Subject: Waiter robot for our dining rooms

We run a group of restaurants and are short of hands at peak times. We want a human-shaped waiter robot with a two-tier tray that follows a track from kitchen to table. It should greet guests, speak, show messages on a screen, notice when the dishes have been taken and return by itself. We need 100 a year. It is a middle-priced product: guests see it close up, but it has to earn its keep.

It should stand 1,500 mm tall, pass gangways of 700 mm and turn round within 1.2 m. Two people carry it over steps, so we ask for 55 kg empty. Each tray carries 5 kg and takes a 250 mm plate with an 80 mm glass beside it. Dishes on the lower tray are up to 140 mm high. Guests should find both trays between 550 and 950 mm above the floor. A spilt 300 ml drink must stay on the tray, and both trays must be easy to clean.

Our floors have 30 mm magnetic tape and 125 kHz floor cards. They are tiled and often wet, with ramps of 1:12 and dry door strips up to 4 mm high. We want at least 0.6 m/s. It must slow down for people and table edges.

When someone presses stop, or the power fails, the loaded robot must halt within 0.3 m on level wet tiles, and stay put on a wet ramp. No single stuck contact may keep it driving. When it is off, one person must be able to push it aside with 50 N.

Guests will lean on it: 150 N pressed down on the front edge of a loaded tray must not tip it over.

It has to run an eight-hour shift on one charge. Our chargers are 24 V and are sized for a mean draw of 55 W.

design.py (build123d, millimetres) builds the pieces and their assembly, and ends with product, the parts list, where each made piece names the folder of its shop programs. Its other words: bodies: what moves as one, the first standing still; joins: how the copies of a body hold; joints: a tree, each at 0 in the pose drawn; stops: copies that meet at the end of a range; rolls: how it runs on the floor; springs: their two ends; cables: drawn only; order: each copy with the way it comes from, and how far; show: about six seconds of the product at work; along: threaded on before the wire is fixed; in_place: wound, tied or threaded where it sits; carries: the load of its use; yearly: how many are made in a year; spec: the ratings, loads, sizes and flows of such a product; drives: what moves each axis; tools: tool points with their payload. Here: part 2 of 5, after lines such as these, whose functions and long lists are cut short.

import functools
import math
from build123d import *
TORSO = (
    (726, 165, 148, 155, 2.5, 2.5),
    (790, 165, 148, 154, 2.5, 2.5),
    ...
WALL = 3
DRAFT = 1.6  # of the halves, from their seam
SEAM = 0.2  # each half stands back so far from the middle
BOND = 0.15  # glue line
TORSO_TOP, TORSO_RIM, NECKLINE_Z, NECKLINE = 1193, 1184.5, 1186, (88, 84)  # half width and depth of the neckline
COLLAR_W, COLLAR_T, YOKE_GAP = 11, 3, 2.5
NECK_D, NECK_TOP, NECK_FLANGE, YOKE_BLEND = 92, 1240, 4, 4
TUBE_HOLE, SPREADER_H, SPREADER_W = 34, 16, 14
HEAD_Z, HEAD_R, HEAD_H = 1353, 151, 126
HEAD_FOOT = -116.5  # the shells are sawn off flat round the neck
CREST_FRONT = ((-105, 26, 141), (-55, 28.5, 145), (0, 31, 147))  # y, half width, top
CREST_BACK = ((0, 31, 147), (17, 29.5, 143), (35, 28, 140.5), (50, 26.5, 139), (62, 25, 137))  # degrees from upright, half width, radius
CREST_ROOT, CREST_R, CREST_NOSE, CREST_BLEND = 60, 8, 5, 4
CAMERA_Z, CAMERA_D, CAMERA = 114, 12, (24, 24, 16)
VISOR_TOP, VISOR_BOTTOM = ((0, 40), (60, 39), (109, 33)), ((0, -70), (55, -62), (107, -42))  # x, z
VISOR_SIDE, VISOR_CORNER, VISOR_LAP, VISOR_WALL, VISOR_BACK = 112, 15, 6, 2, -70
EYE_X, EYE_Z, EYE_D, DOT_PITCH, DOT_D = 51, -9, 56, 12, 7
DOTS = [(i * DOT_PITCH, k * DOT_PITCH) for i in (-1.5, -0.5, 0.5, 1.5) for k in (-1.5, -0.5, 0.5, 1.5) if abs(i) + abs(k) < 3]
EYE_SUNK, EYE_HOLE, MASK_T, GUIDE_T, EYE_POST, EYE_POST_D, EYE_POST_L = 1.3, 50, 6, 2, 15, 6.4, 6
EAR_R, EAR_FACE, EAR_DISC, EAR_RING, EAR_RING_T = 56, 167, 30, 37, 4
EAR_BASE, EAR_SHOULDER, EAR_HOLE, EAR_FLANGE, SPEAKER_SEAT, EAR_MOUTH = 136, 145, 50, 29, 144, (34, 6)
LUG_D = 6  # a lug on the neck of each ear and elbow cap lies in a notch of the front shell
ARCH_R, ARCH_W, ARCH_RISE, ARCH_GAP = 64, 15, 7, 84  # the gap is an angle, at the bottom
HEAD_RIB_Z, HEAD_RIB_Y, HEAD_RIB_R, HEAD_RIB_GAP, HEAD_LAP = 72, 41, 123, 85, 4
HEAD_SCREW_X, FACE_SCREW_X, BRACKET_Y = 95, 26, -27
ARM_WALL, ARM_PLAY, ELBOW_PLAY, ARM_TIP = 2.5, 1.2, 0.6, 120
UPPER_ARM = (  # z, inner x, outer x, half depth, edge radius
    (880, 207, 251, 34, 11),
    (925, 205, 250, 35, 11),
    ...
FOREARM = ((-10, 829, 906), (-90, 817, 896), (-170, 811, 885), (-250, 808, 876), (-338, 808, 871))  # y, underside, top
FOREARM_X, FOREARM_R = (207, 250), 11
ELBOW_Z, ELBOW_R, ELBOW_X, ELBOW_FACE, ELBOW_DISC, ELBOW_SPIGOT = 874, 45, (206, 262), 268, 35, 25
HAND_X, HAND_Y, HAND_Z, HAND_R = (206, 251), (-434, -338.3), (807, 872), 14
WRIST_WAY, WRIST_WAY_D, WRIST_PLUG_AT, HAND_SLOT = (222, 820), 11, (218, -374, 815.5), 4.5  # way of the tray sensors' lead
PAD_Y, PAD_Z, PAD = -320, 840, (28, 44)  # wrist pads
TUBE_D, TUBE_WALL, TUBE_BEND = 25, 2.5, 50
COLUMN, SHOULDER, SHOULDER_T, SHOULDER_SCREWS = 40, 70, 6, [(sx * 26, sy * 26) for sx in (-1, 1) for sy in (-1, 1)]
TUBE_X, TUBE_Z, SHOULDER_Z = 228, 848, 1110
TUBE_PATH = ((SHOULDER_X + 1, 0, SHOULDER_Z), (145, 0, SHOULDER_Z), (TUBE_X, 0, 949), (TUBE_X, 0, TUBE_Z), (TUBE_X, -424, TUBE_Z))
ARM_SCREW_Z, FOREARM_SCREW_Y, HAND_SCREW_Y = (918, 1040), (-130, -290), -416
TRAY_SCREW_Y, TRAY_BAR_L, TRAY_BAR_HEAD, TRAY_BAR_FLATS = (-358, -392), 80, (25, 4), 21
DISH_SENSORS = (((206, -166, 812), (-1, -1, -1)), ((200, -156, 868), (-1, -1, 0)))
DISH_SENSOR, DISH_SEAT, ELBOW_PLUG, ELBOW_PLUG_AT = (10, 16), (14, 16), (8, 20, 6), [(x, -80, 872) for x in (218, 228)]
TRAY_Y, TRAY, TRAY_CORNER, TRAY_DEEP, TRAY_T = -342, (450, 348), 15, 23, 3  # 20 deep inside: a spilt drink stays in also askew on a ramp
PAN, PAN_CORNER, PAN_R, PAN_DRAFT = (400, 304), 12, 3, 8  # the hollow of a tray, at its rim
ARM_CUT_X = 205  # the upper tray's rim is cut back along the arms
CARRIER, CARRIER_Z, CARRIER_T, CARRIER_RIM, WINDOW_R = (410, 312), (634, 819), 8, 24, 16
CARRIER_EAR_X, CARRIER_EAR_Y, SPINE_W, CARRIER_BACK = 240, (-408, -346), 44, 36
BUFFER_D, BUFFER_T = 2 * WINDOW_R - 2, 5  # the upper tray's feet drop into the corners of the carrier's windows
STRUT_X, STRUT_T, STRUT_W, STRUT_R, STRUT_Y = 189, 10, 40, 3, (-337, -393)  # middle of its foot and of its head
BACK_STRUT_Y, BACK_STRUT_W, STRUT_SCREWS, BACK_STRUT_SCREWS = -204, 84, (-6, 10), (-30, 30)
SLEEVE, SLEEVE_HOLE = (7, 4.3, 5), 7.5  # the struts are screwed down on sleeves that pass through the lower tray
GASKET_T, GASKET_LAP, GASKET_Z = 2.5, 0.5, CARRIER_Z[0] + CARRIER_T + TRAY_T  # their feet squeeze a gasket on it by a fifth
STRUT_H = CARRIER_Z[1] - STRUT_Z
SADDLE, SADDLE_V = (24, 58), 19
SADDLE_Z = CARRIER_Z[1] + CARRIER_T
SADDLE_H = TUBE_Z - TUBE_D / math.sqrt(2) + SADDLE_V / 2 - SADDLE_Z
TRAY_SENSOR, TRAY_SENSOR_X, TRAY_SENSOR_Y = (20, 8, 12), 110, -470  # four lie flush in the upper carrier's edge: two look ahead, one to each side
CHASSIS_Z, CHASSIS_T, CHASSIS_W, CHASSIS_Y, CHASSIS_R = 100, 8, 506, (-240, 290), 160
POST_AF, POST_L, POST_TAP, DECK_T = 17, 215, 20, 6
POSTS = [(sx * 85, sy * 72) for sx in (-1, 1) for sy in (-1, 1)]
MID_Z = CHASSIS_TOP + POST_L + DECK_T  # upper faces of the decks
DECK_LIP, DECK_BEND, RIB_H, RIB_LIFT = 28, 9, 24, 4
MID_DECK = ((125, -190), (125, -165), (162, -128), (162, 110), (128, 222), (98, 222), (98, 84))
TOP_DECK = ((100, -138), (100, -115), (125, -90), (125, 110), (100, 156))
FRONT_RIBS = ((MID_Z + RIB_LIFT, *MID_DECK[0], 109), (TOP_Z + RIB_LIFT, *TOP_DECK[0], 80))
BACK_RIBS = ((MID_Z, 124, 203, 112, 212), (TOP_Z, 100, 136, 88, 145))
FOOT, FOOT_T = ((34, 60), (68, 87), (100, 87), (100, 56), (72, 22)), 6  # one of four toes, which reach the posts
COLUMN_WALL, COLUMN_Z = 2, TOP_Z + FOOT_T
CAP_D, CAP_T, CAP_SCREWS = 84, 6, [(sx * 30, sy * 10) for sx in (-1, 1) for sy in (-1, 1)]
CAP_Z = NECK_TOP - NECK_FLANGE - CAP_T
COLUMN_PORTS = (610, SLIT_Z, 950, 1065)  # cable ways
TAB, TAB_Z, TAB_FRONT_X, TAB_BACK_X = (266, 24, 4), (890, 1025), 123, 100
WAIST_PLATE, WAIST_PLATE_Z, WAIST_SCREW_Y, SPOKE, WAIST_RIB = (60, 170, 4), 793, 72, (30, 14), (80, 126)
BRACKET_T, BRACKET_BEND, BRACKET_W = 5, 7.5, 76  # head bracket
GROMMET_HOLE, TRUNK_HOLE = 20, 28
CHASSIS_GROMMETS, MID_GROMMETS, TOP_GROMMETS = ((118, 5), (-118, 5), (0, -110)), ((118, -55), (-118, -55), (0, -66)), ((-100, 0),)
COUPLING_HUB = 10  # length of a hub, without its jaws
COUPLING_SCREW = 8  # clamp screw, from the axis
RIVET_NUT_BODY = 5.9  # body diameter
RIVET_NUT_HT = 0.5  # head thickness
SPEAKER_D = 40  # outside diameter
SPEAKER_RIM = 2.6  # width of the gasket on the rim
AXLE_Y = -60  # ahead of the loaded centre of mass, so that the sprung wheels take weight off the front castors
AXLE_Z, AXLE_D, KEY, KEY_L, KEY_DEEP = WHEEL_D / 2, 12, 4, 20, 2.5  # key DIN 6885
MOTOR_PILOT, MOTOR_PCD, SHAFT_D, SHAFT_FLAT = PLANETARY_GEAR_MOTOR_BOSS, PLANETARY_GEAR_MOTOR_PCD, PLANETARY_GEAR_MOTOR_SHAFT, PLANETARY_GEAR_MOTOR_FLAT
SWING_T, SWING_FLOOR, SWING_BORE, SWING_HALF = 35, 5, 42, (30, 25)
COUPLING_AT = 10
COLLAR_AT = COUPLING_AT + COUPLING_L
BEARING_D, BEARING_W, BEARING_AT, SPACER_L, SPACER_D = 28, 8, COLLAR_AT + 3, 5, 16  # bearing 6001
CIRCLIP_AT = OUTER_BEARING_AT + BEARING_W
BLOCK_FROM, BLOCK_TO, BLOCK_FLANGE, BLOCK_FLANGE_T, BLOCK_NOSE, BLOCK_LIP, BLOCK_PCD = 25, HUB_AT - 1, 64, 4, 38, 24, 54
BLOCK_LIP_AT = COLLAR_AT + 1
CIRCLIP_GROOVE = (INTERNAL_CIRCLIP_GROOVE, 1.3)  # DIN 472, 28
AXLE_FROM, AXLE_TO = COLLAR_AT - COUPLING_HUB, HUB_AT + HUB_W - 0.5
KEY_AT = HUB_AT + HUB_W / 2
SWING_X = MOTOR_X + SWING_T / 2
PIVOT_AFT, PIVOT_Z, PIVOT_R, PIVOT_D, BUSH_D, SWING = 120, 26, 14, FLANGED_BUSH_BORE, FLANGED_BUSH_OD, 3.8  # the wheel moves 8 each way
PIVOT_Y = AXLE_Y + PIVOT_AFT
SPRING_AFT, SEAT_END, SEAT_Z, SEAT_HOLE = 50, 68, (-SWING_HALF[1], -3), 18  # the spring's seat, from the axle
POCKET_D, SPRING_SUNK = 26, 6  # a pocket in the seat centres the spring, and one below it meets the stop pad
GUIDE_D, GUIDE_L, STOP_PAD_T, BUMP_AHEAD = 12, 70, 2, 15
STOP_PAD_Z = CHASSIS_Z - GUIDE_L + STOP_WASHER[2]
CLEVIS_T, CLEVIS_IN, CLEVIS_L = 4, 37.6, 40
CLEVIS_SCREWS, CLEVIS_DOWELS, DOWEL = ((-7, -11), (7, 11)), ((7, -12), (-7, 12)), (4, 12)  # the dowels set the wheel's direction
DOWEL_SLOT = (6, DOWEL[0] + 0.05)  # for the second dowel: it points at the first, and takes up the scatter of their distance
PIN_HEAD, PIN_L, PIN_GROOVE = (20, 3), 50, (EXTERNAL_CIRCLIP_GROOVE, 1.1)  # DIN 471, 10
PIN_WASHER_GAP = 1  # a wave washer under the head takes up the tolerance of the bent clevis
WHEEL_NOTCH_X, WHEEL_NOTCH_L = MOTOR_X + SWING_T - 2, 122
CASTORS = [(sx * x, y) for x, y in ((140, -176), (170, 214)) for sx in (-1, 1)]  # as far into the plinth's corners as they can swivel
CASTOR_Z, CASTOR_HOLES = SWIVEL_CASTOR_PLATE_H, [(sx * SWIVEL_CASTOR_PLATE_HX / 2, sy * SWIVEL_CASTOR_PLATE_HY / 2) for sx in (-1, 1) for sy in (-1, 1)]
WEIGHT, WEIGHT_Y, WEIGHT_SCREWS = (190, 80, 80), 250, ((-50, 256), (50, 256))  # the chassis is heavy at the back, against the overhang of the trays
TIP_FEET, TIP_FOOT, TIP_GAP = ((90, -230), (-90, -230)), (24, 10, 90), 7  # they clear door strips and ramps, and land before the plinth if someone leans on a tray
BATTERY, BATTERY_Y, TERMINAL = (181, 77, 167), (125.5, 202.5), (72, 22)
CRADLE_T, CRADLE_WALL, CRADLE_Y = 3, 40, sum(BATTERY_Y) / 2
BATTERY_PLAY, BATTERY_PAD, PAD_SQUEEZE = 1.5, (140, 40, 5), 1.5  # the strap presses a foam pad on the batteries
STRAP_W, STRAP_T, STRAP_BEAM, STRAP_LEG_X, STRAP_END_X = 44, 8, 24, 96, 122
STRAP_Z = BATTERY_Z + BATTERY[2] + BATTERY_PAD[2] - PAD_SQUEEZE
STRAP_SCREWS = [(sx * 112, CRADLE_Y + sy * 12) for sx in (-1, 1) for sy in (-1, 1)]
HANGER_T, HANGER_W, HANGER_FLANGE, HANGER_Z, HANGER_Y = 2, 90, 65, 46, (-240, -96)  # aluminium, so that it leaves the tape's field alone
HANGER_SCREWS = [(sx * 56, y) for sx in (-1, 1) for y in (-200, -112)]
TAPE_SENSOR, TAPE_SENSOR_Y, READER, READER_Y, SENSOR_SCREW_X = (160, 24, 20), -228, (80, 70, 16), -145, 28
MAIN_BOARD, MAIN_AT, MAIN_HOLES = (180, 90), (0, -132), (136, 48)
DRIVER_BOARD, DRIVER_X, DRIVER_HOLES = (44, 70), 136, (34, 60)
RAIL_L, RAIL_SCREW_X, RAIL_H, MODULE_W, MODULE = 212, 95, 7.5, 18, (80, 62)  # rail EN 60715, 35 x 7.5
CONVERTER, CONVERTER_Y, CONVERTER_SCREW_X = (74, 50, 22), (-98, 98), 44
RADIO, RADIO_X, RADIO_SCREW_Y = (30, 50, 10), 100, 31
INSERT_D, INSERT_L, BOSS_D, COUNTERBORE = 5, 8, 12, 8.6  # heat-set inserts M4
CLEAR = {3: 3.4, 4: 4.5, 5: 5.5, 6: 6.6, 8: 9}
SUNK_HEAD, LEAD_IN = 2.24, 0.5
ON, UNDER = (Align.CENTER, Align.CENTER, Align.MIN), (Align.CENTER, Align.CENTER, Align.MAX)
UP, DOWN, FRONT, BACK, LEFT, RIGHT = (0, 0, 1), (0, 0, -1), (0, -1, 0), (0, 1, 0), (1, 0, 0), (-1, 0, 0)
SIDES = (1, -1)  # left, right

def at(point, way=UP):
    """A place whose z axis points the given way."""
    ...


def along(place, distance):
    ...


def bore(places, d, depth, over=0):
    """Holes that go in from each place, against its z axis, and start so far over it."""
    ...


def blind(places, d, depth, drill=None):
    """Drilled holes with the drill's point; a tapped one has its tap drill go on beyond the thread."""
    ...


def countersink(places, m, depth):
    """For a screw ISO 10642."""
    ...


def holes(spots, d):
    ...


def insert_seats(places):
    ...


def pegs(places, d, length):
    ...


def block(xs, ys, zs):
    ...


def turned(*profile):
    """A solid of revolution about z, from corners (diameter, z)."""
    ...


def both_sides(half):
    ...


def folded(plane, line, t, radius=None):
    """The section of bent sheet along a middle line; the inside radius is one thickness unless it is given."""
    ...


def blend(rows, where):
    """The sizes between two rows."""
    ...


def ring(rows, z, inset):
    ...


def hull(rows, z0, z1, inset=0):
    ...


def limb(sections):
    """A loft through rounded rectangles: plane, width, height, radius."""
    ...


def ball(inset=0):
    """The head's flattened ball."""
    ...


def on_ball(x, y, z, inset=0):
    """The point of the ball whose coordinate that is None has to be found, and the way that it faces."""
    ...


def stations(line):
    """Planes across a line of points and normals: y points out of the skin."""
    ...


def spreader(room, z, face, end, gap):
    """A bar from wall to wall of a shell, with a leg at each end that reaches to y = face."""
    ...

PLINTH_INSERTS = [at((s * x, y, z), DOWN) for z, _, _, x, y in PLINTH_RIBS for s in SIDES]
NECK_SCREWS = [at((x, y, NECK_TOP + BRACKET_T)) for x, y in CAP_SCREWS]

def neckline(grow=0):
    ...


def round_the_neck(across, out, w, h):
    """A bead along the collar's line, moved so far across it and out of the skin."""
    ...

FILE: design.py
def make_neck():
    foot = NECKLINE_Z - NECKLINE[1] - 12
    with BuildPart() as room:
        extrude(neckline(), amount=200, dir=FRONT)
        add(block((-200, 200), (-210, 200), (TORSO_RIM, NECK_TOP)))
    with BuildPart() as neck:
        add(hull(TORSO, foot, TORSO_TOP - YOKE_BLEND))
        add(Solid.make_loft([ring(TORSO, TORSO_TOP - YOKE_BLEND * (1 - t) ** 2, YOKE_BLEND * t**2) for t in (0, 0.25, 0.5, 0.75, 1)]))  # the yoke's rounded edge
        add(hull(TORSO, foot - 1, TORSO_TOP - WALL, WALL), mode=Mode.SUBTRACT)
        add(room.part, mode=Mode.INTERSECT)
        add(round_the_neck(YOKE_GAP - 7, -WALL / 2, 14, 3 * WALL), mode=Mode.SUBTRACT)  # its edge is square to the skin, under the collar
        with Locations((0, 0, TORSO_TOP - 1)):
            Cylinder(NECK_D / 2, NECK_TOP - TORSO_TOP + 1, align=ON)
        bore([at((0, 0, NECK_TOP - NECK_FLANGE))], NECK_D - 2 * WALL, NECK_TOP - TORSO_TOP)
        bore([at((0, 0, NECK_TOP))], TRUNK_HOLE, NECK_FLANGE)
        bore(NECK_SCREWS, CLEAR[4], BRACKET_T + NECK_FLANGE + 1)
    return neck.part


def make_collar():
    """A bead on the neck's yoke that laps over the torso's edge."""
    return round_the_neck(0, COLLAR_T / 2 + BOND, COLLAR_W, COLLAR_T)


# ================================================================ head
HEAD = Pos(0, 0, HEAD_Z)
HALF_TURNS = [Rot(0, turn, 0) for turn in (0, 180)]  # the upper ribs and the left ear, and the same pieces upside down
RIB_INSERTS = [at((s * x, y, HEAD_RIB_Z), BACK) for x, y in ((HEAD_SCREW_X, HEAD_LAP), (FACE_SCREW_X, BRACKET_Y)) for s in SIDES]
RIB_SEATS = [along(place, 13) for place in RIB_INSERTS[:2]]
HEAD_SCREWS = [turn * place for turn in HALF_TURNS for place in RIB_SEATS]
FACE_SCREWS = [turn * along(place, BRACKET_T) for turn in HALF_TURNS for place in RIB_INSERTS[2:]]
CAMERA_AT = at((0, CREST_FRONT[0][0], CAMERA_Z), FRONT)
ARCHES = [Rot(0, 0, turn) for turn in (0, 180)]
EAR_HOLES = [place * at((EAR_BASE, 0, 0), LEFT) for place in HALF_TURNS]
EAR_LUG = at((EAR_BASE, -EAR_HOLE / 2, 0), LEFT)
EAR_NOTCHES = [place * EAR_LUG for place in HALF_TURNS]
EYE_SCREW_XY = [(s * EYE_POST, s * EYE_POST) for s in SIDES]
EYE_POSTS = [at((x, y, -MASK_T - EYE_POST_L), DOWN) for x, y in EYE_SCREW_XY]


def eye(side):
    """The middle of an eye's face, square to the visor."""
    point, out = on_ball(side * EYE_X, None, EYE_Z, WALL + BOND)
    return Plane(point - out * EYE_SUNK, Vector(UP).cross(out), out).location


EYES = [eye(s) for s in SIDES]


def crest(side, inset):
    """Its front holds the camera, and its back runs out into the ball."""
    if side < 0:
        rows = [(Plane((0, y, 0), LEFT, FRONT), *blend(CREST_FRONT, y)) for y in (CREST_FRONT[0][0] + inset, CREST_FRONT[1][0], 0)]
    else:
        rows = [(Plane(Rot(90 - turn, 0, 0)), half, top) for turn, half, top in CREST_BACK]
    with BuildPart() as ridge:
        add(limb([(Plane(plane.location * Pos(0, (top - inset + CREST_ROOT) / 2)), 2 * (half - inset), top - inset - CREST_ROOT, CREST_R - inset) for plane, half, top in rows]))
        if side < 0:
            fillet(ridge.faces().sort_by(Axis.Y)[0].edges(), CREST_NOSE - inset)
    return ridge.part


def head_half(side, inset):
    """Half of the ball with its crest; the flats for the ears lean by the draft."""
    flat = EAR_BASE - inset
    with BuildPart() as half:
        add(ball(inset))
        with BuildSketch():
            Polygon(*both_sides([(flat, 0), (flat - 200 * math.tan(math.radians(DRAFT)), side * 200)]), align=None)
        extrude(amount=200, both=True, mode=Mode.INTERSECT)
        add(crest(side, inset))
        roots = [edge for edge in half.edges() if abs(edge.center().X) < 35 and edge.center().Z > CREST_ROOT and abs(edge.center().Y) > 1]
        a, b = HEAD_R - inset, HEAD_H - inset
        fillet([edge for edge in roots if all(abs(math.hypot(p.X / a, p.Y / a, p.Z / b) - 1) < 0.001 for p in edge.positions([0.2, 0.5, 0.8]))], CREST_BLEND + inset)
    return half.part


def head_shell(side):
    with BuildPart() as shell:
        add(head_half(side, 0))
        add(head_half(side, WALL), mode=Mode.SUBTRACT)
        add(block((-200, 200), (side * SEAM / 2, side * 200), (HEAD_FOOT, 200)), mode=Mode.INTERSECT)
        bore(EAR_HOLES, EAR_HOLE, 2 * WALL, 1)
    return shell.part


def visor_outline():
    with BuildSketch(Plane.XZ) as outline:
        with BuildLine():
            for half in (VISOR_TOP, VISOR_BOTTOM):
                Spline(*both_sides(half[::-1]))
            for s in SIDES:
                ThreePointArc((s * VISOR_TOP[-1][0], VISOR_TOP[-1][1]), (s * VISOR_SIDE, -5), (s * VISOR_BOTTOM[-1][0], VISOR_BOTTOM[-1][1]))
        make_face()
        fillet(outline.vertices(), VISOR_CORNER)
    return outline.sketch


def make_head_front():
    with BuildPart() as head:
        add(head_shell(-1))
        extrude(visor_outline(), amount=200, dir=FRONT, mode=Mode.SUBTRACT)
        bore([CAMERA_AT], CAMERA_D + 0.3, WALL + 1, 1)
        bore(EAR_NOTCHES, LUG_D + 2 * BOND, 2 * WALL, 1)
    return head.part


def make_head_back():
    with BuildPart() as head:
        add(head_shell(1))
        bore(HEAD_SCREWS, COUNTERBORE, 0, HEAD_R)
    return head.part


def head_rib(side):
    with BuildPart() as bar:
        add(spreader(ball(WALL + BOND), HEAD_RIB_Z, HEAD_LAP, side * HEAD_RIB_Y, HEAD_RIB_GAP))
        Cylinder(HEAD_RIB_R, 2 * HEAD_H, mode=Mode.INTERSECT)
    return bar.part


def make_face_rib():
    with BuildPart() as bar:
        add(head_rib(-1))
        insert_seats(RIB_INSERTS)
    return bar.part


def make_head_rib():
    with BuildPart() as bar:
        add(head_rib(1))
        bore(RIB_SEATS, COUNTERBORE, 0, HEAD_RIB_Y)
        bore(RIB_SEATS, CLEAR[4], 20)
    return bar.part


def make_visor():
    """It is glued behind the opening of the face, and trimmed square."""
    wide = VISOR_SIDE + VISOR_LAP
    with BuildPart() as visor:
        add(ball(WALL + BOND))
        add(ball(WALL + BOND + VISOR_WALL), mode=Mode.SUBTRACT)
        add(block((-wide, wide), (-200, VISOR_BACK), (VISOR_BOTTOM[0][1] - VISOR_LAP, VISOR_TOP[0][1] + VISOR_LAP)), mode=Mode.INTERSECT)
        bore(EYES, EYE_HOLE, 10, 5)
    return visor.part


def make_eye_mask():
    """A black disc with twelve windows; its rim lies on the visor."""
    with BuildPart() as mask:
        Cylinder(EYE_D / 2, MASK_T, align=UNDER)
        add(Location((0, 0, EYE_SUNK + BOND + WALL - HEAD_R), (-90, 0, 0)) * Rot(0, 0, 90) * ball(WALL), mode=Mode.SUBTRACT)
        Cylinder(EYE_HOLE / 2 - BOND, MASK_T, align=UNDER)
        add(pegs(EYE_POSTS, EYE_POST_D, EYE_POST_L))
        bore([at((x, y, 0)) for x, y in DOTS], DOT_D + 0.6, MASK_T)
        bore(EYE_POSTS, 2.3, 10)
    return mask.part


def make_light_guide():
    with BuildPart() as guide:
        with BuildSketch(Plane.XY.offset(-MASK_T)):
            Circle(EYE_D / 2)
            holes(EYE_SCREW_XY, EYE_POST_D + 0.6)
        extrude(amount=-GUIDE_T)
        add(pegs([at((x, y, 0.4)) for x, y in DOTS], DOT_D, MASK_T + 0.4))
    return guide.part


def make_ear():
    rim, groove, mouth = EAR_BASE + SEAM, EAR_BASE - WALL - 1, SPEAKER_SEAT + 1.5 + EAR_MOUTH[1] / 2
    with BuildPart() as ear:
        with BuildSketch():
            with BuildLine():
                Polyline((rim, EAR_R), (rim, 0), (EAR_FACE + 6, 0))
                RadiusArc((EAR_FACE + 6, 0), (EAR_FACE + EAR_RING_T, EAR_DISC), -220)
                Polyline((EAR_FACE + EAR_RING_T, EAR_DISC), (EAR_FACE, EAR_DISC), (EAR_FACE, EAR_RING + 1))
                RadiusArc((EAR_FACE, EAR_RING + 1), (EAR_SHOULDER, EAR_R), -40)
                Line((EAR_SHOULDER, EAR_R), (rim, EAR_R))
            make_face()
        revolve(axis=Axis.X)
        add(pegs([at((rim, 0, 0), LEFT)], EAR_HOLE - 2 * BOND, rim - groove))  # the halves of the head close behind the flange
        add(pegs([along(EAR_LUG, SEAM)], LUG_D, rim - groove))
        add(pegs([at((groove, 0, 0), LEFT)], 2 * EAR_FLANGE, WALL))
        bore([at((SPEAKER_SEAT, 0, 0), LEFT)], SPEAKER_D + 0.6, 40)
        bore([at((mouth + EAR_MOUTH[1] / 2, 0, 0), LEFT)], SPEAKER_D - 2 * SPEAKER_RIM, 10)
        with BuildSketch(Plane((mouth, 0, 0), UP, BACK)):  # the sound leaves toward the back
            RectangleRounded(*EAR_MOUTH, 2)
        extrude(amount=EAR_R, mode=Mode.SUBTRACT)
    return ear.part


def make_ear_ring():
    with BuildPart() as bezel:
        Cylinder(EAR_RING, EAR_RING_T, align=ON)
        Hole(EAR_DISC + BOND)
        fillet(bezel.edges().filter_by(GeomType.CIRCLE).group_by(Axis.Z)[-1].sort_by(SortBy.RADIUS)[-1], 2)
    return bezel.part


def make_ear_arch(side):
    """Half an arch: it is parted at the seam of the head, so that the head opens."""
    end = 180 - ARCH_GAP / 2
    half = [(end, 0.5), (end - 2, 0.8), (end - 5, 0.96), (end - 10, 1), *[(turn, 1) for turn in range(120, -1, -12)]]  # degrees from the top, share of the width
    line = [on_ball(None, ARCH_R * math.sin(math.radians(turn)), ARCH_R * math.cos(math.radians(turn))) for turn, _ in both_sides(half)]
    with BuildPart() as arch:
        add(limb([(Plane(plane.location * Pos(0, ARCH_RISE / 2 + SEAM)), ARCH_W * share, ARCH_RISE, 2) for plane, (_, share) in zip(stations(line), both_sides(half))]))
        add(block((0, 200), (side * SEAM, side * 100), (-100, 100)), mode=Mode.INTERSECT)
    return arch.part


# ================================================================ arms: the left one is drawn, and the right one is its mirror image
def tube_x(z):
    (x0, _, z0), (x1, _, z1) = TUBE_PATH[1:3]
    return min(x1, x0 + (x1 - x0) * (z0 - z) / (z0 - z1))


def arm_inserts(side):
    return [at((side * tube_x(z), -TUBE_D / 2, z), BACK) for z in ARM_SCREW_Z]


def arm_screws(side):
    return [along(place, TUBE_D + 7) for place in arm_inserts(side)]


def under_tube(side, ys, below=0):
    return [at((side * TUBE_X, y, TUBE_Z - TUBE_D / 2 - below), DOWN) for y in ys]


def handed(part, side):
    if side > 0:
        return part
    with BuildPart() as other:
        add(part)
        mirror(about=Plane.YZ, mode=Mode.REPLACE)
    return other.part


def upper_arm_body(wall):
    sections = []
    for k, (z, x0, x1, half, r) in enumerate(UPPER_ARM):
        a, b = UPPER_ARM[max(k - 1, 0)], UPPER_ARM[min(k + 1, len(UPPER_ARM) - 1)]
        w0, w1, wy = (wall * math.hypot(1, (b[i] - a[i]) / (b[0] - a[0])) for i in (1, 2, 3))
        top = k == len(UPPER_ARM) - 1
        if top:
            z, w1, wy = z - wall, wall, wall
        sections.append((Plane(((x0 + w0 + x1 - w1) / 2, 0, z)), x1 - w1 - x0 - w0, 2 * (half - wy), r - wall))
    barrel = Solid.make_cylinder(ELBOW_R - wall, ELBOW_X[1] - ELBOW_X[0] - 2 * wall, Plane((ELBOW_X[0] + wall, 0, ELBOW_Z), (0, 0, 1), LEFT))
    return limb(sections).fuse(barrel)


@functools.cache
def upper_arm_shell():
    """At the shoulder its inner wall follows the torso."""
    with BuildPart() as hollow:
        add(upper_arm_body(ARM_WALL))
        add(hull(TORSO, 1000, 1160, -ARM_PLAY - ARM_WALL), mode=Mode.SUBTRACT)
        add(block((0, ARM_TIP + ARM_WALL), (-50, 50), (1000, 1200)), mode=Mode.SUBTRACT)
    with BuildPart() as shell:
        add(upper_arm_body(0))
        add(hull(TORSO, 1000, 1160, -ARM_PLAY), mode=Mode.SUBTRACT)
        add(block((0, ARM_TIP), (-50, 50), (1000, 1200)), mode=Mode.SUBTRACT)
        add(hollow.part, mode=Mode.SUBTRACT)
        add(block((100, 142), (-TUBE_HOLE / 2, TUBE_HOLE / 2), (SHOULDER_Z - 22, SHOULDER_Z + 15)), mode=Mode.SUBTRACT)  # way for the tube
    return shell.part


@functools.cache
def upper_arm_half(face):
    with BuildPart() as bosses:
        add(pegs([at((tube_x(z), face * TUBE_D / 2, z), (0, -face, 0)) for z in ARM_SCREW_Z], BOSS_D + 1, UPPER_ARM[1][3] - TUBE_D / 2 - 1))
    with BuildPart() as half:
        add(upper_arm_shell())
        add(block((0, 300), (face * SEAM / 2, -face * 100), (800, 1200)), mode=Mode.SUBTRACT)
        add(bosses.part)
        bore([at((ELBOW_X[1], 0, ELBOW_Z), LEFT)], 2 * (ELBOW_SPIGOT + BOND), ARM_WALL + 1)
        if face < 0:
            bore([at((ELBOW_X[1], -ELBOW_SPIGOT, ELBOW_Z), LEFT)], LUG_D + 2 * BOND, ARM_WALL + 1)
            insert_seats(arm_inserts(1))
            add(block((TUBE_X - 15, TUBE_X + 15), (-60, -12), (TUBE_Z - 14, ELBOW_Z + 6)), mode=Mode.SUBTRACT)  # the tube leaves for the forearm
        else:
            bore(arm_screws(1), COUNTERBORE, 0, 30)
            bore(arm_screws(1), CLEAR[4], 8)
    return half.part


def make_upper_arm_front(side):
    return handed(upper_arm_half(-1), side)


def make_upper_arm_back(side):
    return handed(upper_arm_half(1), side)


def make_elbow_cap():
    face = ELBOW_FACE - ELBOW_X[1]
    with BuildPart() as cap:
        with Locations((0, 0, SEAM)):
            Cylinder(ELBOW_R, face / 2 - SEAM, align=ON)
            Cylinder(ELBOW_DISC, face - SEAM, align=ON)
            Cylinder(ELBOW_SPIGOT, ARM_WALL + 1, align=UNDER)
            with Locations((ELBOW_SPIGOT, 0)):
                Cylinder(LUG_D / 2, ARM_WALL + 1, align=UNDER)
        with Locations((0, 0, -ARM_WALL - 0.3)):  # flange that the arm's halves close over
            Cylinder(ELBOW_SPIGOT + LUG_D / 2 + 1, 2, align=UNDER)
        bore([at((0, 0, 0))], 2 * ELBOW_SPIGOT - 6, 10)
    return cap.part


def make_elbow_ring():
    with BuildPart() as bezel:
        Cylinder(ELBOW_R, (ELBOW_FACE - ELBOW_X[1]) / 2 + 1, align=ON)
        Hole(ELBOW_DISC + BOND)
        fillet(bezel.edges().filter_by(GeomType.CIRCLE).group_by(Axis.Z)[-1].sort_by(SortBy.RADIUS)[-1], 2)
    return bezel.part


def forearm_body(wall):
    x, w = sum(FOREARM_X) / 2, FOREARM_X[1] - FOREARM_X[0]
    rows = [(FOREARM[0][0] + wall, *FOREARM[0][1:]), *FOREARM[1:-1], (FOREARM[-1][0] + wall, *FOREARM[-1][1:])]
    return limb([(Plane((x, y, (z0 + z1) / 2), (1, 0, 0), FRONT), w - 2 * wall, z1 - z0 - 2 * wall, FOREARM_R - wall) for y, z0, z1 in rows])


def wrist_pads(side):
    return [Plane((side * x, PAD_Y, PAD_Z), BACK, (side * way, 0, 0)).location for x, way in zip(FOREARM_X, (-1, 1))]


HAND_PLANE = Plane((sum(HAND_X) / 2, HAND_Y[1], sum(HAND_Z) / 2), (1, 0, 0), FRONT)
HAND_SIZE = (HAND_X[1] - HAND_X[0], HAND_Z[1] - HAND_Z[0])
DISH_PLACES = [at(face, way) for face, way in DISH_SENSORS]


@functools.cache
def forearm_shell():
    with BuildPart() as bosses:
        add(pegs([at(place.position) for place in under_tube(1, FOREARM_SCREW_Y, RIVET_NUT_HT)], BOSS_D + 1, 40))
        add(forearm_body(ARM_WALL / 2), mode=Mode.INTERSECT)
    with BuildPart() as forearm:
        add(forearm_body(0))
        add(forearm_body(ARM_WALL), mode=Mode.SUBTRACT)
        with BuildSketch(HAND_PLANE.offset(-1)):  # spigot for the hand
            RectangleRounded(*(v - 2 * ARM_WALL - 0.6 for v in HAND_SIZE), HAND_R - ARM_WALL)
        extrude(amount=5)
        bore([at((TUBE_X, HAND_Y[1] - 5, TUBE_Z), FRONT)], TUBE_D + 0.8, 12)
        bore([at((WRIST_WAY[0], HAND_Y[1] - 5, WRIST_WAY[1]), FRONT)], WRIST_WAY_D, 12)
        bore([at((ELBOW_FACE, 0, ELBOW_Z), LEFT)], 2 * (ELBOW_R + ELBOW_PLAY), 100)
        add(block((190, 270), (-UPPER_ARM[1][3] - ELBOW_PLAY, 10), (800, 950)), mode=Mode.SUBTRACT)
        add(bosses.part)
        bore(under_tube(1, FOREARM_SCREW_Y, 6), COUNTERBORE, 0, 40)
        bore(under_tube(1, FOREARM_SCREW_Y, 6), CLEAR[4], 7)
        bore(wrist_pads(1), 16.4, ARM_WALL + 1, 1)
    return forearm.part


def make_forearm(side):
    if side < 0:
        return handed(forearm_shell(), side)
    with BuildPart() as forearm:  # seats for the dish sensors
        add(forearm_shell())
        add(pegs(DISH_PLACES, *DISH_SEAT))
        bore(DISH_PLACES, DISH_SENSOR[0] + 2 * BOND, DISH_SEAT[1] + 2, 1)
    return forearm.part


def fist(wall):
    with BuildPart() as body:
        with BuildSketch(HAND_PLANE):
            RectangleRounded(*(v - 2 * wall for v in HAND_SIZE), HAND_R - wall)
        extrude(amount=HAND_Y[1] - HAND_Y[0] - wall)
        fillet(body.faces().sort_by(Axis.Y)[0].edges(), HAND_R - 1 - wall)
    return body.part


def make_hand(side):
    with BuildPart() as hand:
        add(fist(0))
        add(fist(ARM_WALL), mode=Mode.SUBTRACT)
        add(pegs([at(place.position) for place in under_tube(1, [HAND_SCREW_Y])], BOSS_D + 1, TUBE_Z - TUBE_D / 2 - HAND_Z[0] - 1.5))
        bore(under_tube(1, [HAND_SCREW_Y], 6), COUNTERBORE, 0, 40)
        bore(under_tube(1, [HAND_SCREW_Y], 6), CLEAR[4], 7)
        add(block((HAND_X[0] - 1, HAND_X[0] + 8), (CARRIER_EAR_Y[0] - 1, HAND_Y[1]), (CARRIER_Z[1] - HAND_SLOT, SADDLE_Z + 0.5)), mode=Mode.SUBTRACT)  # slot for the tray and its sensors' leads
    return handed(hand.part, side)


def make_wrist_pad():
    with BuildPart() as pad:
        with BuildSketch():
            RectangleRounded(*PAD, 4)
        extrude(amount=1.5)
        Cylinder(8, ARM_WALL, align=UNDER)  # locating boss
    return pad.part


# ================================================================ trays, about their centre
def strut_screws(level):
    """In the carrier of that level, 0 the lower: the screws into the three struts."""
    z, way, shift = (CARRIER_T, UP, 1) if level else (0, DOWN, -1)
    sides = [(s * STRUT_X, STRUT_Y[level] + shift * y) for s in SIDES for y in STRUT_SCREWS]
    return [at((x, y - TRAY_Y, z), way) for x, y in sides + [(x, BACK_STRUT_Y) for x in BACK_STRUT_SCREWS]]


EAR_SCREWS = [at((s * TUBE_X, y - TRAY_Y, 0), DOWN) for s in SIDES for y in TRAY_SCREW_Y]
TRAY_SENSORS = [Plane((x, y, CARRIER_T / 2), Vector(UP).cross(Vector(way)), way).location
                for s in SIDES for x, y, way in ((s * TRAY_SENSOR_X, -CARRIER[1] / 2, FRONT), (s * CARRIER[0] / 2, TRAY_SENSOR_Y - TRAY_Y, (s, 0, 0)))]


def pan_body(wall):
    """The hollow of a tray, grown by the wall, under a slab as large as the rim."""
    rim, floor = TRAY_DEEP - wall, TRAY_T - wall
    grow = wall * math.tan(math.radians(45 - PAN_DRAFT / 2))
    with BuildPart() as pan:
        with BuildSketch(Plane.XY.offset(rim)):
            RectangleRounded(PAN[0] + 2 * grow, PAN[1] + 2 * grow, PAN_CORNER + grow)
        extrude(amount=rim - floor, dir=DOWN, taper=PAN_DRAFT)
        fillet(pan.edges().group_by(Axis.Z)[0], PAN_R + wall)
        with BuildSketch(Plane.XY.offset(rim)):
            RectangleRounded(*TRAY, TRAY_CORNER)
        extrude(amount=TRAY_T)
        fillet(pan.faces().filter_by(Axis.Z).sort_by(Axis.Z)[1].inner_wires()[0].edges(), PAN_R + TRAY_T - wall)
    return pan.part


def tray_pan():
    with BuildPart() as pan:
        add(pan_body(TRAY_T))
        add(pan_body(0), mode=Mode.SUBTRACT)
    return pan.part


def tray_outline(level):
    with BuildSketch() as outline:
        RectangleRounded(*TRAY, TRAY_CORNER)
        if level:
            with Locations(*[(s * (ARM_CUT_X + TRAY[0] / 4), HAND_Y[0] - TRAY_Y - 2) for s in SIDES]):
                Rectangle(TRAY[0] / 2, TRAY[1], align=(Align.CENTER, Align.MIN), mode=Mode.SUBTRACT)
            fillet(outline.vertices().filter_by_position(Axis.Y, HAND_Y[0] - TRAY_Y - 3, TRAY[1]), 8)
    return outline.sketch


def make_upper_tray():
    with BuildPart() as tray:
        add(tray_pan())
        extrude(tray_outline(1), amount=TRAY_DEEP, mode=Mode.INTERSECT)
    return tray.part


def make_lower_tray():
    with BuildPart() as tray:
        add(tray_pan())
        bore(strut_screws(0), SLEEVE_HOLE, TRAY_T)  # the gaskets of the struts seal these holes
    return tray.part

def make_carrier(level):
    """A rim, a spine and a cross bar; the upper one's cross bar reaches into the hands."""
    w, d = CARRIER
    bar = [y - TRAY_Y for y in CARRIER_EAR_Y]
    with BuildPart() as carrier:
        with BuildSketch():
            RectangleRounded(w, d, 3)
            for y0, y1 in ((CARRIER_RIM - d / 2, bar[0]), (bar[1], d / 2 - CARRIER_BACK)):
                with Locations(*[(s * (SPINE_W + w - 2 * CARRIER_RIM) / 4, (y0 + y1) / 2) for s in SIDES]):
                    RectangleRounded((w - SPINE_W) / 2 - CARRIER_RIM, y1 - y0, WINDOW_R, mode=Mode.SUBTRACT)
            if level:
                with Locations((0, sum(bar) / 2)):
                    RectangleRounded(2 * CARRIER_EAR_X, bar[1] - bar[0], 3)
        extrude(amount=CARRIER_T)
        countersink(strut_screws(level), 4, CARRIER_T)
        if level:
            bore(EAR_SCREWS, CLEAR[6], CARRIER_T)
            with Locations(*TRAY_SENSORS):
                Box(TRAY_SENSOR[0] + 2 * BOND, CARRIER_T, TRAY_SENSOR[2] + BOND, align=UNDER, mode=Mode.SUBTRACT)
    return carrier.part


SIDE_STRUT_TAPS = [at((STRUT_Y[1] - STRUT_Y[0] + y, STRUT_H, 0), BACK) for y in STRUT_SCREWS] + [at((-y, 0, 0), FRONT) for y in STRUT_SCREWS]
BACK_STRUT_TAPS = [at((x, y, 0), way) for x in BACK_STRUT_SCREWS for y, way in ((0, FRONT), (STRUT_H, BACK))]
STRUT_TAP = (14, 17)  # depth of the thread and of its drill


def side_strut_blank():
    lean = STRUT_Y[1] - STRUT_Y[0]
    with BuildPart() as strut:
        with BuildSketch():
            Polygon((-STRUT_W / 2, 0), (STRUT_W / 2, 0), (lean + STRUT_W / 2, STRUT_H), (lean - STRUT_W / 2, STRUT_H), align=None)
        extrude(amount=STRUT_T / 2, both=True)
    return strut.part


def make_side_strut():
    with BuildPart() as strut:
        add(side_strut_blank())
        fillet(strut.edges().sort_by(SortBy.LENGTH)[-4:], STRUT_R)
        blind(SIDE_STRUT_TAPS, 4, STRUT_TAP[0], (3.3, STRUT_TAP[1]))
    return strut.part


def make_back_strut():
    with BuildPart() as strut:
        Box(BACK_STRUT_W, STRUT_H, STRUT_T, align=(Align.CENTER, Align.MIN, Align.CENTER))
        blind(BACK_STRUT_TAPS, 4, STRUT_TAP[0], (3.3, STRUT_TAP[1]))
    return strut.part


def gasket(width, screws):
    """Food-grade silicone under a strut's foot; it also grips the sleeves"""
    with BuildPart() as pad:
        with BuildSketch():
            RectangleRounded(width + 2 * GASKET_LAP, STRUT_T + 2 * GASKET_LAP, 1)
            holes([(x, 0) for x in screws], SLEEVE[0])
        extrude(amount=GASKET_T)
    return pad.part


def make_side_gasket():
    return gasket(STRUT_W, STRUT_SCREWS)


def make_back_gasket():
    return gasket(BACK_STRUT_W, BACK_STRUT_SCREWS)


SADDLE_Y = sum(TRAY_SCREW_Y) / 2
SADDLE_HOLES = [at((0, y - SADDLE_Y, SADDLE_H)) for y in TRAY_SCREW_Y]
SADDLE_SCREW = at((0, 0, 0), DOWN)  # it holds saddle and tray bar in place until the trays come


def make_saddle():
    """A vee block between the arm tube and the upper carrier"""
    with BuildPart() as saddle:
        Box(*SADDLE, SADDLE_H, align=ON)
        with BuildSketch(Plane.XZ):
            Polygon((0, SADDLE_H - SADDLE_V / 2), (SADDLE_V / 2, SADDLE_H), (-SADDLE_V / 2, SADDLE_H), align=None)
        extrude(amount=SADDLE[1], both=True, mode=Mode.SUBTRACT)
        bore(SADDLE_HOLES, CLEAR[6], SADDLE_H)
        countersink([SADDLE_SCREW], 4, SADDLE_H)
    return saddle.part


TRAY_BAR_D = TUBE_D - 2 * TUBE_WALL - 0.3
TRAY_BAR_TAPS = [(at((0, -TRAY_BAR_D / 2, y - TUBE_PATH[-1][1]), FRONT), m) for y, m in ((TRAY_SCREW_Y[0], 6), (TRAY_SCREW_Y[1], 6), (SADDLE_Y, 4), (HAND_SCREW_Y, 4))]


def make_tray_bar():
    """It plugs into the arm tube up to its head, whose flats stand upright, and takes the screws of tray and hand"""
    with BuildPart() as bar:
        Cylinder(TRAY_BAR_D / 2, TRAY_BAR_L, align=ON)
        chamfer(bar.edges().sort_by(Axis.Z)[-1], 1)
        with BuildSketch():
            Circle(TRAY_BAR_HEAD[0] / 2)
            Rectangle(TRAY_BAR_FLATS, TRAY_BAR_HEAD[0], mode=Mode.INTERSECT)
        extrude(amount=-TRAY_BAR_HEAD[1])
        for place, m in TRAY_BAR_TAPS:
            bore([place], m, TRAY_BAR_D)
    return bar.part


def make_buffer():
    with BuildPart() as buffer:
        Cylinder(BUFFER_D / 2, BUFFER_T, align=ON)
    return buffer.part


# ================================================================ frame
CASTOR_XY = [(x + u, y + v) for x, y in CASTORS for u, v in CASTOR_HOLES]
CLEVIS_XY, DOWEL_XY = ([(s * SWING_X + x, PIVOT_Y + y) for s in SIDES for x, y in spots] for spots in (CLEVIS_SCREWS, CLEVIS_DOWELS))
GUIDE_XY = [(s * SWING_X, AXLE_Y + SPRING_AFT) for s in SIDES]
CHASSIS_TAPS = {10: GUIDE_XY, 8: TIP_FEET, 6: CASTOR_XY, 5: HANGER_SCREWS + CLEVIS_XY}
DOWEL_SEAT, DOWEL_SLIP = DOWEL[0] - 0.02, DOWEL[0] + 0.03  # reamed: tight in the chassis, free in the clevis
BOARD_XY = [(MAIN_AT[0] + sx * MAIN_HOLES[0] / 2, MAIN_AT[1] + sy * MAIN_HOLES[1] / 2) for sx in SIDES for sy in SIDES]
BOARD_XY += [(s * DRIVER_X + sx * DRIVER_HOLES[0] / 2, sy * DRIVER_HOLES[1] / 2) for s in SIDES for sx in SIDES for sy in SIDES]
RAIL_XY = [(s * RAIL_SCREW_X, 0) for s in SIDES]
CONVERTER_XY = [(s * CONVERTER_SCREW_X, y) for y in CONVERTER_Y for s in SIDES] + [(RADIO_X, s * RADIO_SCREW_Y) for s in SIDES]
DECK_TAPS = [{3: BOARD_XY, 4: RAIL_XY, 5: STRAP_SCREWS}, {4: CONVERTER_XY}]
for taps, (_, _, _, x, y) in zip(DECK_TAPS, BACK_RIBS):
    taps[4] = taps[4] + [(x, y), (-x, y)]


def make_chassis_plate():
    with BuildPart() as plate:
        with BuildSketch():
            with Locations((0, sum(CHASSIS_Y) / 2)):
                RectangleRounded(CHASSIS_W, CHASSIS_Y[1] - CHASSIS_Y[0], CHASSIS_R)
            with Locations(*[(s * CHASSIS_W / 2, AXLE_Y) for s in SIDES]):
                RectangleRounded(CHASSIS_W - 2 * WHEEL_NOTCH_X, WHEEL_NOTCH_L, 6, mode=Mode.SUBTRACT)
            for m, spots in CHASSIS_TAPS.items():
                holes(spots, m)
            holes(POSTS + list(WEIGHT_SCREWS), CLEAR[8])
            holes(DOWEL_XY, DOWEL_SEAT)
            holes([tuple(place.position)[:2] for place in PLINTH_INSERTS], CLEAR[4])
            holes(CHASSIS_GROMMETS, GROMMET_HOLE)
        extrude(amount=CHASSIS_T)
    return plate.part


WEIGHT_TAPS, WEIGHT_TAP = [at((x, y - WEIGHT_Y, WEIGHT[2])) for x, y in WEIGHT_SCREWS], (20, 24)  # depth of the thread and of its drill


def make_counterweight():
    with BuildPart() as weight:
        Box(*WEIGHT, align=ON)
        blind(WEIGHT_TAPS, 8, WEIGHT_TAP[0], (6.8, WEIGHT_TAP[1]))
    return weight.part


def make_post():
    with BuildPart() as post:
        with BuildSketch():
            RegularPolygon(POST_AF / 2, 6, major_radius=False)
        extrude(amount=POST_L)
        blind([at((0, 0, 0), DOWN), at((0, 0, POST_L))], 8, POST_TAP, (6.8, POST_TAP + 4))
    return post.part


def lip_holes(level):
    _, _, front, x = FRONT_RIBS[level]
    return [at((s * x, front + DECK_T, RIB_LIFT + RIB_H / 2), BACK) for s in SIDES]


def make_deck(level):
    """Its upper face lies on z = 0; the lip in front takes the skirt's rib."""
    outline, t = (MID_DECK, TOP_DECK)[level], DECK_T
    half, front = outline[0]
    flat = front + t + DECK_BEND + 1
    with BuildPart() as deck:
        with BuildSketch() as plan:
            Polygon(*both_sides([(half, flat), *outline[1:]]), align=None)
            fillet(plan.vertices().filter_by_position(Axis.Y, flat + 1, 400), 8)
            holes(POSTS, CLEAR[8])
            holes((MID_GROMMETS, TOP_GROMMETS)[level], GROMMET_HOLE)
            for m, spots in DECK_TAPS[level].items():
                holes(spots, m)
            if level:
                holes([(0, 0)], TRUNK_HOLE)
        extrude(amount=-t)
        extrude(folded(Plane.YZ, [(flat, -t / 2), (front + t / 2, -t / 2), (front + t / 2, DECK_LIP)], t, DECK_BEND), amount=half, both=True)
        bore(lip_holes(level), CLEAR[4], t)
    return deck.part


PORTS = [at((0, s * COLUMN / 2, z), (0, s, 0)) for s, heights in ((-1, COLUMN_PORTS), (1, COLUMN_PORTS[::2])) for z in heights]
COLUMN_HOLES = [Pos(0, 0, -COLUMN_Z) * place for place in PORTS]


def make_column():
    with BuildPart() as column:
        with BuildSketch():
            RectangleRounded(COLUMN, COLUMN, 2 * COLUMN_WALL)
            RectangleRounded(COLUMN - 2 * COLUMN_WALL, COLUMN - 2 * COLUMN_WALL, COLUMN_WALL, mode=Mode.SUBTRACT)
        extrude(amount=CAP_Z - COLUMN_Z)
        bore(COLUMN_HOLES, GROMMET_HOLE, 2 * COLUMN_WALL)
    return column.part


def shoulder_square(middle, screw):
    with BuildPart() as plate:
        with BuildSketch():
            RectangleRounded(SHOULDER, SHOULDER, 8)
            holes(SHOULDER_SCREWS, screw)
            holes([(0, 0)], middle)
        extrude(amount=SHOULDER_T)
    return plate.part


def make_shoulder_plate():
    return shoulder_square(GROMMET_HOLE, 6)


def make_arm_flange():
    """The play of its screw holes lets the trays be set level."""
    return shoulder_square(TUBE_D + 0.3, CLEAR[6])


def make_column_foot():
    with BuildPart() as foot:
        with BuildSketch() as plan:
            Polygon(*both_sides([*[(x, -y) for x, y in FOOT], *FOOT[::-1]]), align=None)
            fillet(plan.vertices(), 10)
            holes(POSTS, CLEAR[8])
            holes([(0, 0)], TRUNK_HOLE)
        extrude(amount=FOOT_T)
    return foot.part


def make_column_cap():
    with BuildPart() as cap:
        with BuildSketch():
            Circle(CAP_D / 2)
            holes(CAP_SCREWS, 4)
            holes([(0, 0)], TRUNK_HOLE)
        extrude(amount=CAP_T)
    return cap.part


TAB_TAPS = [(s * TAB_BACK_X, 0) for s in SIDES]
WAIST_TAPS = [(0, s * WAIST_SCREW_Y) for s in SIDES]


def make_frame_tab():
    with BuildPart() as tab:
        with BuildSketch():
            RectangleRounded(*TAB[:2], 6)
            holes(TAB_TAPS, 4)
            holes([(s * TAB_FRONT_X, 0) for s in SIDES], CLEAR[4])
        extrude(amount=TAB[2])
    return tab.part


def make_waist_plate():
    with BuildPart() as plate:
        with BuildSketch():
            RectangleRounded(*WAIST_PLATE[:2], 10)
            RectangleRounded(COLUMN + 0.3, COLUMN + 0.3, 3, mode=Mode.SUBTRACT)
            holes(WAIST_TAPS, 4)
        extrude(amount=WAIST_PLATE[2])
    return plate.part


BRACKET_HOLES = [at((x, y, BRACKET_T)) for x, y in CAP_SCREWS]


def make_head_bracket():
    t, middle = BRACKET_T, HEAD_Z - NECK_TOP
    top = middle + HEAD_RIB_Z + SPREADER_H / 2
    with BuildPart() as bracket:
        extrude(folded(Plane.YZ, [(24, t / 2), (BRACKET_Y + t / 2, t / 2), (BRACKET_Y + t / 2, top)], t, BRACKET_BEND), amount=BRACKET_W / 2, both=True)
        with BuildSketch(Plane.XZ):
            with Locations((0, middle)):
                RectangleRounded(BRACKET_W - 32, 2 * HEAD_RIB_Z - 30, 10)
        extrude(amount=40, mode=Mode.SUBTRACT)
        bore(BRACKET_HOLES, CLEAR[4], t)
        bore([at((0, 0, t))], TRUNK_HOLE, t)
        bore([Pos(0, 0, middle) * place for place in FACE_SCREWS], CLEAR[4], t)
    return bracket.part


def arm_tube_holes(side):
    """Place, diameter and depth."""
    covers = [(along(place, TUBE_D), CLEAR[4], TUBE_D) for place in arm_inserts(side)]
    under = [(FOREARM_SCREW_Y, RIVET_NUT_BODY + 0.1), (TRAY_SCREW_Y, CLEAR[6]), ([SADDLE_Y, HAND_SCREW_Y], CLEAR[4])]
    return covers + [(place, d, 6) for ys, d in under for place in under_tube(side, ys)]


def tube_line(side):
    """Straights and arcs of the arm tube's middle line."""
    corners = [Vector(side * x, y, z) for x, y, z in TUBE_PATH]
    edges, start = [], corners[0]
    for a, b, c in zip(corners, corners[1:], corners[2:]):
        into, out = (b - a).normalized(), (c - b).normalized()
        reach = TUBE_BEND * math.tan(math.radians(into.get_angle(out)) / 2)
        edges += [Edge.make_line(start, b - into * reach), Edge.make_tangent_arc(b - into * reach, into, b + out * reach)]
        start = b + out * reach
    return [*edges, Edge.make_line(start, corners[-1])]


def make_arm_tube(side):
    line = tube_line(side)
    with BuildPart() as tube:
        with BuildSketch(Plane(line[0] @ 0, z_dir=line[0] % 0)):
            Circle(TUBE_D / 2)
            Circle(TUBE_D / 2 - TUBE_WALL, mode=Mode.SUBTRACT)
        sweep(path=Wire(line))
        for place, d, depth in arm_tube_holes(side):
            bore([place], d, depth + 1, 1)
    return tube.part


def make_battery_cradle():
    """A floor with four walls; the corners stay open."""
    t = CRADLE_T
    x, y = BATTERY[0] / 2 + BATTERY_PLAY, BATTERY[1] + BATTERY_PLAY
    with BuildPart() as cradle:
        with BuildSketch():
            Rectangle(2 * (x + t), 2 * (y - 2 * t))
            Rectangle(2 * (x - 2 * t), 2 * (y + t))
        extrude(amount=CRADLE_WALL)
        add(block((-x, x), (-y, y), (t, CRADLE_WALL)), mode=Mode.SUBTRACT)
        for z, radius in ((0, 2 * t), (t, t)):
            fillet([edge for edge in cradle.edges().filter_by_position(Axis.Z, z, z) if edge.length > y], radius)
    return cradle.part


def make_battery_strap():
    """A beam hung from two legs, whose ears lie on the deck."""
    deck, inner = MID_Z - STRAP_Z, STRAP_LEG_X - STRAP_T
    top = deck + STRAP_T
    with BuildPart() as strap:
        with BuildSketch(Plane.XZ) as profile:
            Polygon(*both_sides([(STRAP_LEG_X, 0), (STRAP_LEG_X, deck), (STRAP_END_X, deck), (STRAP_END_X, top), (inner, top), (inner, STRAP_BEAM)]), align=None)
            fillet(profile.vertices().filter_by_position(Axis.X, -inner, inner), STRAP_T)
        extrude(amount=STRAP_W / 2, both=True)
        bore([at((x, y - CRADLE_Y, top)) for x, y in STRAP_SCREWS], CLEAR[5], STRAP_T)
    return strap.part


def make_battery_pad():
    with BuildPart() as pad:
        with BuildSketch():
            RectangleRounded(*BATTERY_PAD[:2], 3)
        extrude(amount=BATTERY_PAD[2])
    return pad.part


SENSOR_XY = [(s * SENSOR_SCREW_X, y) for y in (TAPE_SENSOR_Y, READER_Y) for s in SIDES]


def make_sensor_hanger():
    t, half, top = HANGER_T, (HANGER_W - HANGER_T) / 2, CHASSIS_Z - HANGER_Z - HANGER_T / 2
    with BuildPart() as hanger:
        extrude(folded(Plane.XZ.offset(-HANGER_Y[1]), both_sides([(HANGER_FLANGE, top), (half, top), (half, t / 2)]), t), amount=HANGER_Y[1] - HANGER_Y[0], dir=FRONT)
        bore([at((x, y, top + t)) for x, y in HANGER_SCREWS], CLEAR[5], 2 * t)
        bore([at((x, y, t)) for x, y in SENSOR_XY], CLEAR[4], t)
        bore([at((0, y, t)) for y in (TAPE_SENSOR_Y, READER_Y)], 10, t)
    return hanger.part


# ================================================================ drive: z runs outward along the axle from the gearbox's face, x points aft
def bolt_circle(pcd):
    return [(pcd / 2 * math.cos(math.radians(turn)), pcd / 2 * math.sin(math.radians(turn))) for turn in (45, 135, 225, 315)]


BLOCK_TAP = (10, 13)


def swing_pivot(side):
    return PIVOT_AFT, side * (PIVOT_Z - AXLE_Z)


def swing_outline(side):
    (w, h), eye = SWING_HALF, Vector(swing_pivot(1))
    ends = []  # where the flanks run from the spring's seat into the pivot's eye
    for z, way in zip(SEAT_Z, SIDES):
        reach = Vector(SEAT_END, z) - eye
        ends.append(eye + (reach.normalized() * PIVOT_R).rotate(Axis.Z, way * math.degrees(math.acos(PIVOT_R / reach.length))))
    low, high = ((end.X, end.Y) for end in ends)
    corners = high, (SEAT_END, SEAT_Z[1]), (w, SEAT_Z[1]), (w, h), (-w, h), (-w, -h), (SEAT_END, -h), low
    with BuildSketch() as outline:
        with BuildLine():
            ThreePointArc(*[(u, side * v) for u, v in (low, (eye.X + PIVOT_R, eye.Y), high)])
            FilletPolyline(*[(u, side * v) for u, v in corners], radius=[20, 8, 4, 4, 8, 20])
        make_face()
    return outline.sketch


def swing_side_holes(side):
    """For the spring's guide and for the key of the coupling's clamp screw: place, diameter, depth."""
    return [(at((SPRING_AFT, side * SEAT_Z[0], SWING_T / 2), (0, -side, 0)), SEAT_HOLE, SEAT_Z[1] - SEAT_Z[0]), (at((side * COUPLING_SCREW, -side * SWING_HALF[1], COUPLING_AT + COUPLING_HUB / 2), (0, -side, 0)), 6, 8)]


def swing_pockets(side):
    """The floors under the spring and over the stop pad; the second leans, so that it lies flat on the pad at full droop."""
    pivot = Vector(swing_pivot(side))
    spring, pad = (at((SPRING_AFT, side * z, SWING_T / 2), (0, side * way, 0)) for z, way in zip((SEAT_Z[1] - SPRING_SUNK, STOP_PAD_Z + STOP_PAD_T - AXLE_Z), SIDES))
    return [spring, Pos(pivot) * Rot(0, 0, -side * SWING) * Pos(-pivot) * pad]


def lead_in(places, d):
    with Locations(*places):
        Cone(d / 2, d / 2 + LEAD_IN, LEAD_IN, align=UNDER, mode=Mode.SUBTRACT)


def make_swing_arm(side):
    with BuildPart() as arm:
        extrude(swing_outline(side), amount=SWING_T, dir=UP)
        bore([at((0, 0, SWING_T))], SWING_BORE, SWING_T - SWING_FLOOR)
        bore([at((0, 0, SWING_FLOOR))], MOTOR_PILOT + 0.05, SWING_FLOOR)
        bore([at((x, y, SWING_FLOOR)) for x, y in bolt_circle(MOTOR_PCD)], CLEAR[4], SWING_FLOOR)
        bore([at((*swing_pivot(side), SWING_T))], BUSH_D, SWING_T)
        blind([at((x, y, SWING_T)) for x, y in bolt_circle(BLOCK_PCD)], 4, BLOCK_TAP[0], (3.3, BLOCK_TAP[1]))
        lead_in([at((0, 0, SWING_T))], SWING_BORE)
        lead_in([at((0, 0, 0), DOWN)], MOTOR_PILOT + 0.05)
        lead_in([at((*swing_pivot(side), SWING_T)), at((*swing_pivot(side), 0), DOWN)], BUSH_D)
        for place, d, depth in swing_side_holes(side):
            bore([place], d, depth)
        bore(swing_pockets(side), POCKET_D, 0, SPRING_SUNK + 1)
    return arm.part


BLOCK_D = SWING_BORE - 0.04
BLOCK_HOLES = [at((x, y, SWING_T + BLOCK_FLANGE_T)) for x, y in bolt_circle(BLOCK_PCD)]


def make_bearing_block():
    c, (groove_d, groove_w), face = LEAD_IN, CIRCLIP_GROOVE, SWING_T + BLOCK_FLANGE_T
    outside = (BLOCK_D - 2 * c, BLOCK_FROM), (BLOCK_D, BLOCK_FROM + c), (BLOCK_D, SWING_T), (BLOCK_FLANGE, SWING_T), (BLOCK_FLANGE, face), (BLOCK_NOSE, face), (BLOCK_NOSE, BLOCK_TO - c), (BLOCK_NOSE - 2 * c, BLOCK_TO)
    groove = (BEARING_D, CIRCLIP_AT + groove_w), (groove_d, CIRCLIP_AT + groove_w), (groove_d, CIRCLIP_AT), (BEARING_D, CIRCLIP_AT)
    lip = (BLOCK_LIP, BEARING_AT), (BLOCK_LIP, BLOCK_LIP_AT), (BEARING_D, BLOCK_LIP_AT)
    with BuildPart() as housing:
        add(turned(*outside, (BEARING_D + 2 * c, BLOCK_TO), (BEARING_D, BLOCK_TO - c), *groove, (BEARING_D, BEARING_AT), *lip, (BEARING_D, BLOCK_FROM)))
        bore(BLOCK_HOLES, CLEAR[4], BLOCK_FLANGE_T)
    return housing.part


AXLE_TAP = (13, 16)


def make_axle():
    c = LEAD_IN
    stub = (0, AXLE_FROM), (SHAFT_D - 2 * c, AXLE_FROM), (SHAFT_D, AXLE_FROM + c), (SHAFT_D, COLLAR_AT), (SPACER_D, COLLAR_AT), (SPACER_D, BEARING_AT)
    with BuildPart() as axle:
        add(turned(*stub, (AXLE_D, BEARING_AT), (AXLE_D, AXLE_TO - c), (AXLE_D - 2 * c, AXLE_TO), (0, AXLE_TO)))
        add(block((SHAFT_FLAT - SHAFT_D / 2, SHAFT_D), (-SHAFT_D, SHAFT_D), (AXLE_FROM, COLLAR_AT)), mode=Mode.SUBTRACT)  # flat for the coupling
        blind([at((0, 0, AXLE_TO))], 5, AXLE_TAP[0], (4.2, AXLE_TAP[1]))
        with BuildSketch(Plane((AXLE_D / 2 - KEY_DEEP, 0, KEY_AT), UP, LEFT)):  # keyway DIN 6885, 4 x 4
            SlotOverall(KEY_L, KEY)
        extrude(amount=KEY, mode=Mode.SUBTRACT)
    return axle.part


def make_axle_spacer():
    with BuildPart() as spacer:
        Cylinder(SPACER_D / 2, SPACER_L, align=ON)
        Hole(AXLE_D / 2 + 0.1)
    return spacer.part


CLEVIS_W = CLEVIS_IN + 2 * CLEVIS_T
CLEVIS_DROP = CHASSIS_Z - PIVOT_Z


CLEVIS_HOLES, CLEVIS_DOWEL_HOLES = ([at((x, y, 0)) for x, y in spots] for spots in (CLEVIS_SCREWS, CLEVIS_DOWELS))
DOWEL_LINE = (Vector(CLEVIS_DOWELS[1]) - Vector(CLEVIS_DOWELS[0])).normalized()


def make_clevis():
    """It hangs from z = 0; the pin lies along x."""
    t, half = CLEVIS_T, (CLEVIS_IN + CLEVIS_T) / 2
    with BuildPart() as clevis:
        extrude(folded(Plane.XZ, both_sides([(half, -CLEVIS_DROP - PIVOT_R), (half, -t / 2)]), t), amount=CLEVIS_L / 2, both=True)
        bore(CLEVIS_HOLES, CLEAR[5], t)
        bore(CLEVIS_DOWEL_HOLES[:1], DOWEL_SLIP, t)
        with BuildSketch(Plane(CLEVIS_DOWEL_HOLES[1].position, DOWEL_LINE, UP)):
            SlotOverall(*DOWEL_SLOT)
        extrude(amount=-t, mode=Mode.SUBTRACT)
        bore([at((CLEVIS_W / 2, 0, -CLEVIS_DROP), LEFT)], PIVOT_D, CLEVIS_W)
    return clevis.part


PIN_D, PIN_GROOVE_AT = PIVOT_D - 0.04, PIN_WASHER_GAP + CLEVIS_W


def make_pivot_pin():
    c, (head_d, head_t), (groove_d, groove_w) = LEAD_IN, PIN_HEAD, PIN_GROOVE
    groove = (PIN_D, PIN_GROOVE_AT), (groove_d, PIN_GROOVE_AT), (groove_d, PIN_GROOVE_AT + groove_w), (PIN_D, PIN_GROOVE_AT + groove_w)
    with BuildPart() as pin:
        add(turned((0, -head_t), (head_d, -head_t), (head_d, 0), (PIN_D, 0), *groove, (PIN_D, PIN_L - c), (PIN_D - 2 * c, PIN_L), (0, PIN_L)))
    return pin.part


def washer(outer, inner, t):
    with BuildPart() as disc:
        Cylinder(outer / 2, t, align=ON)
        Hole(inner / 2)
    return disc.part
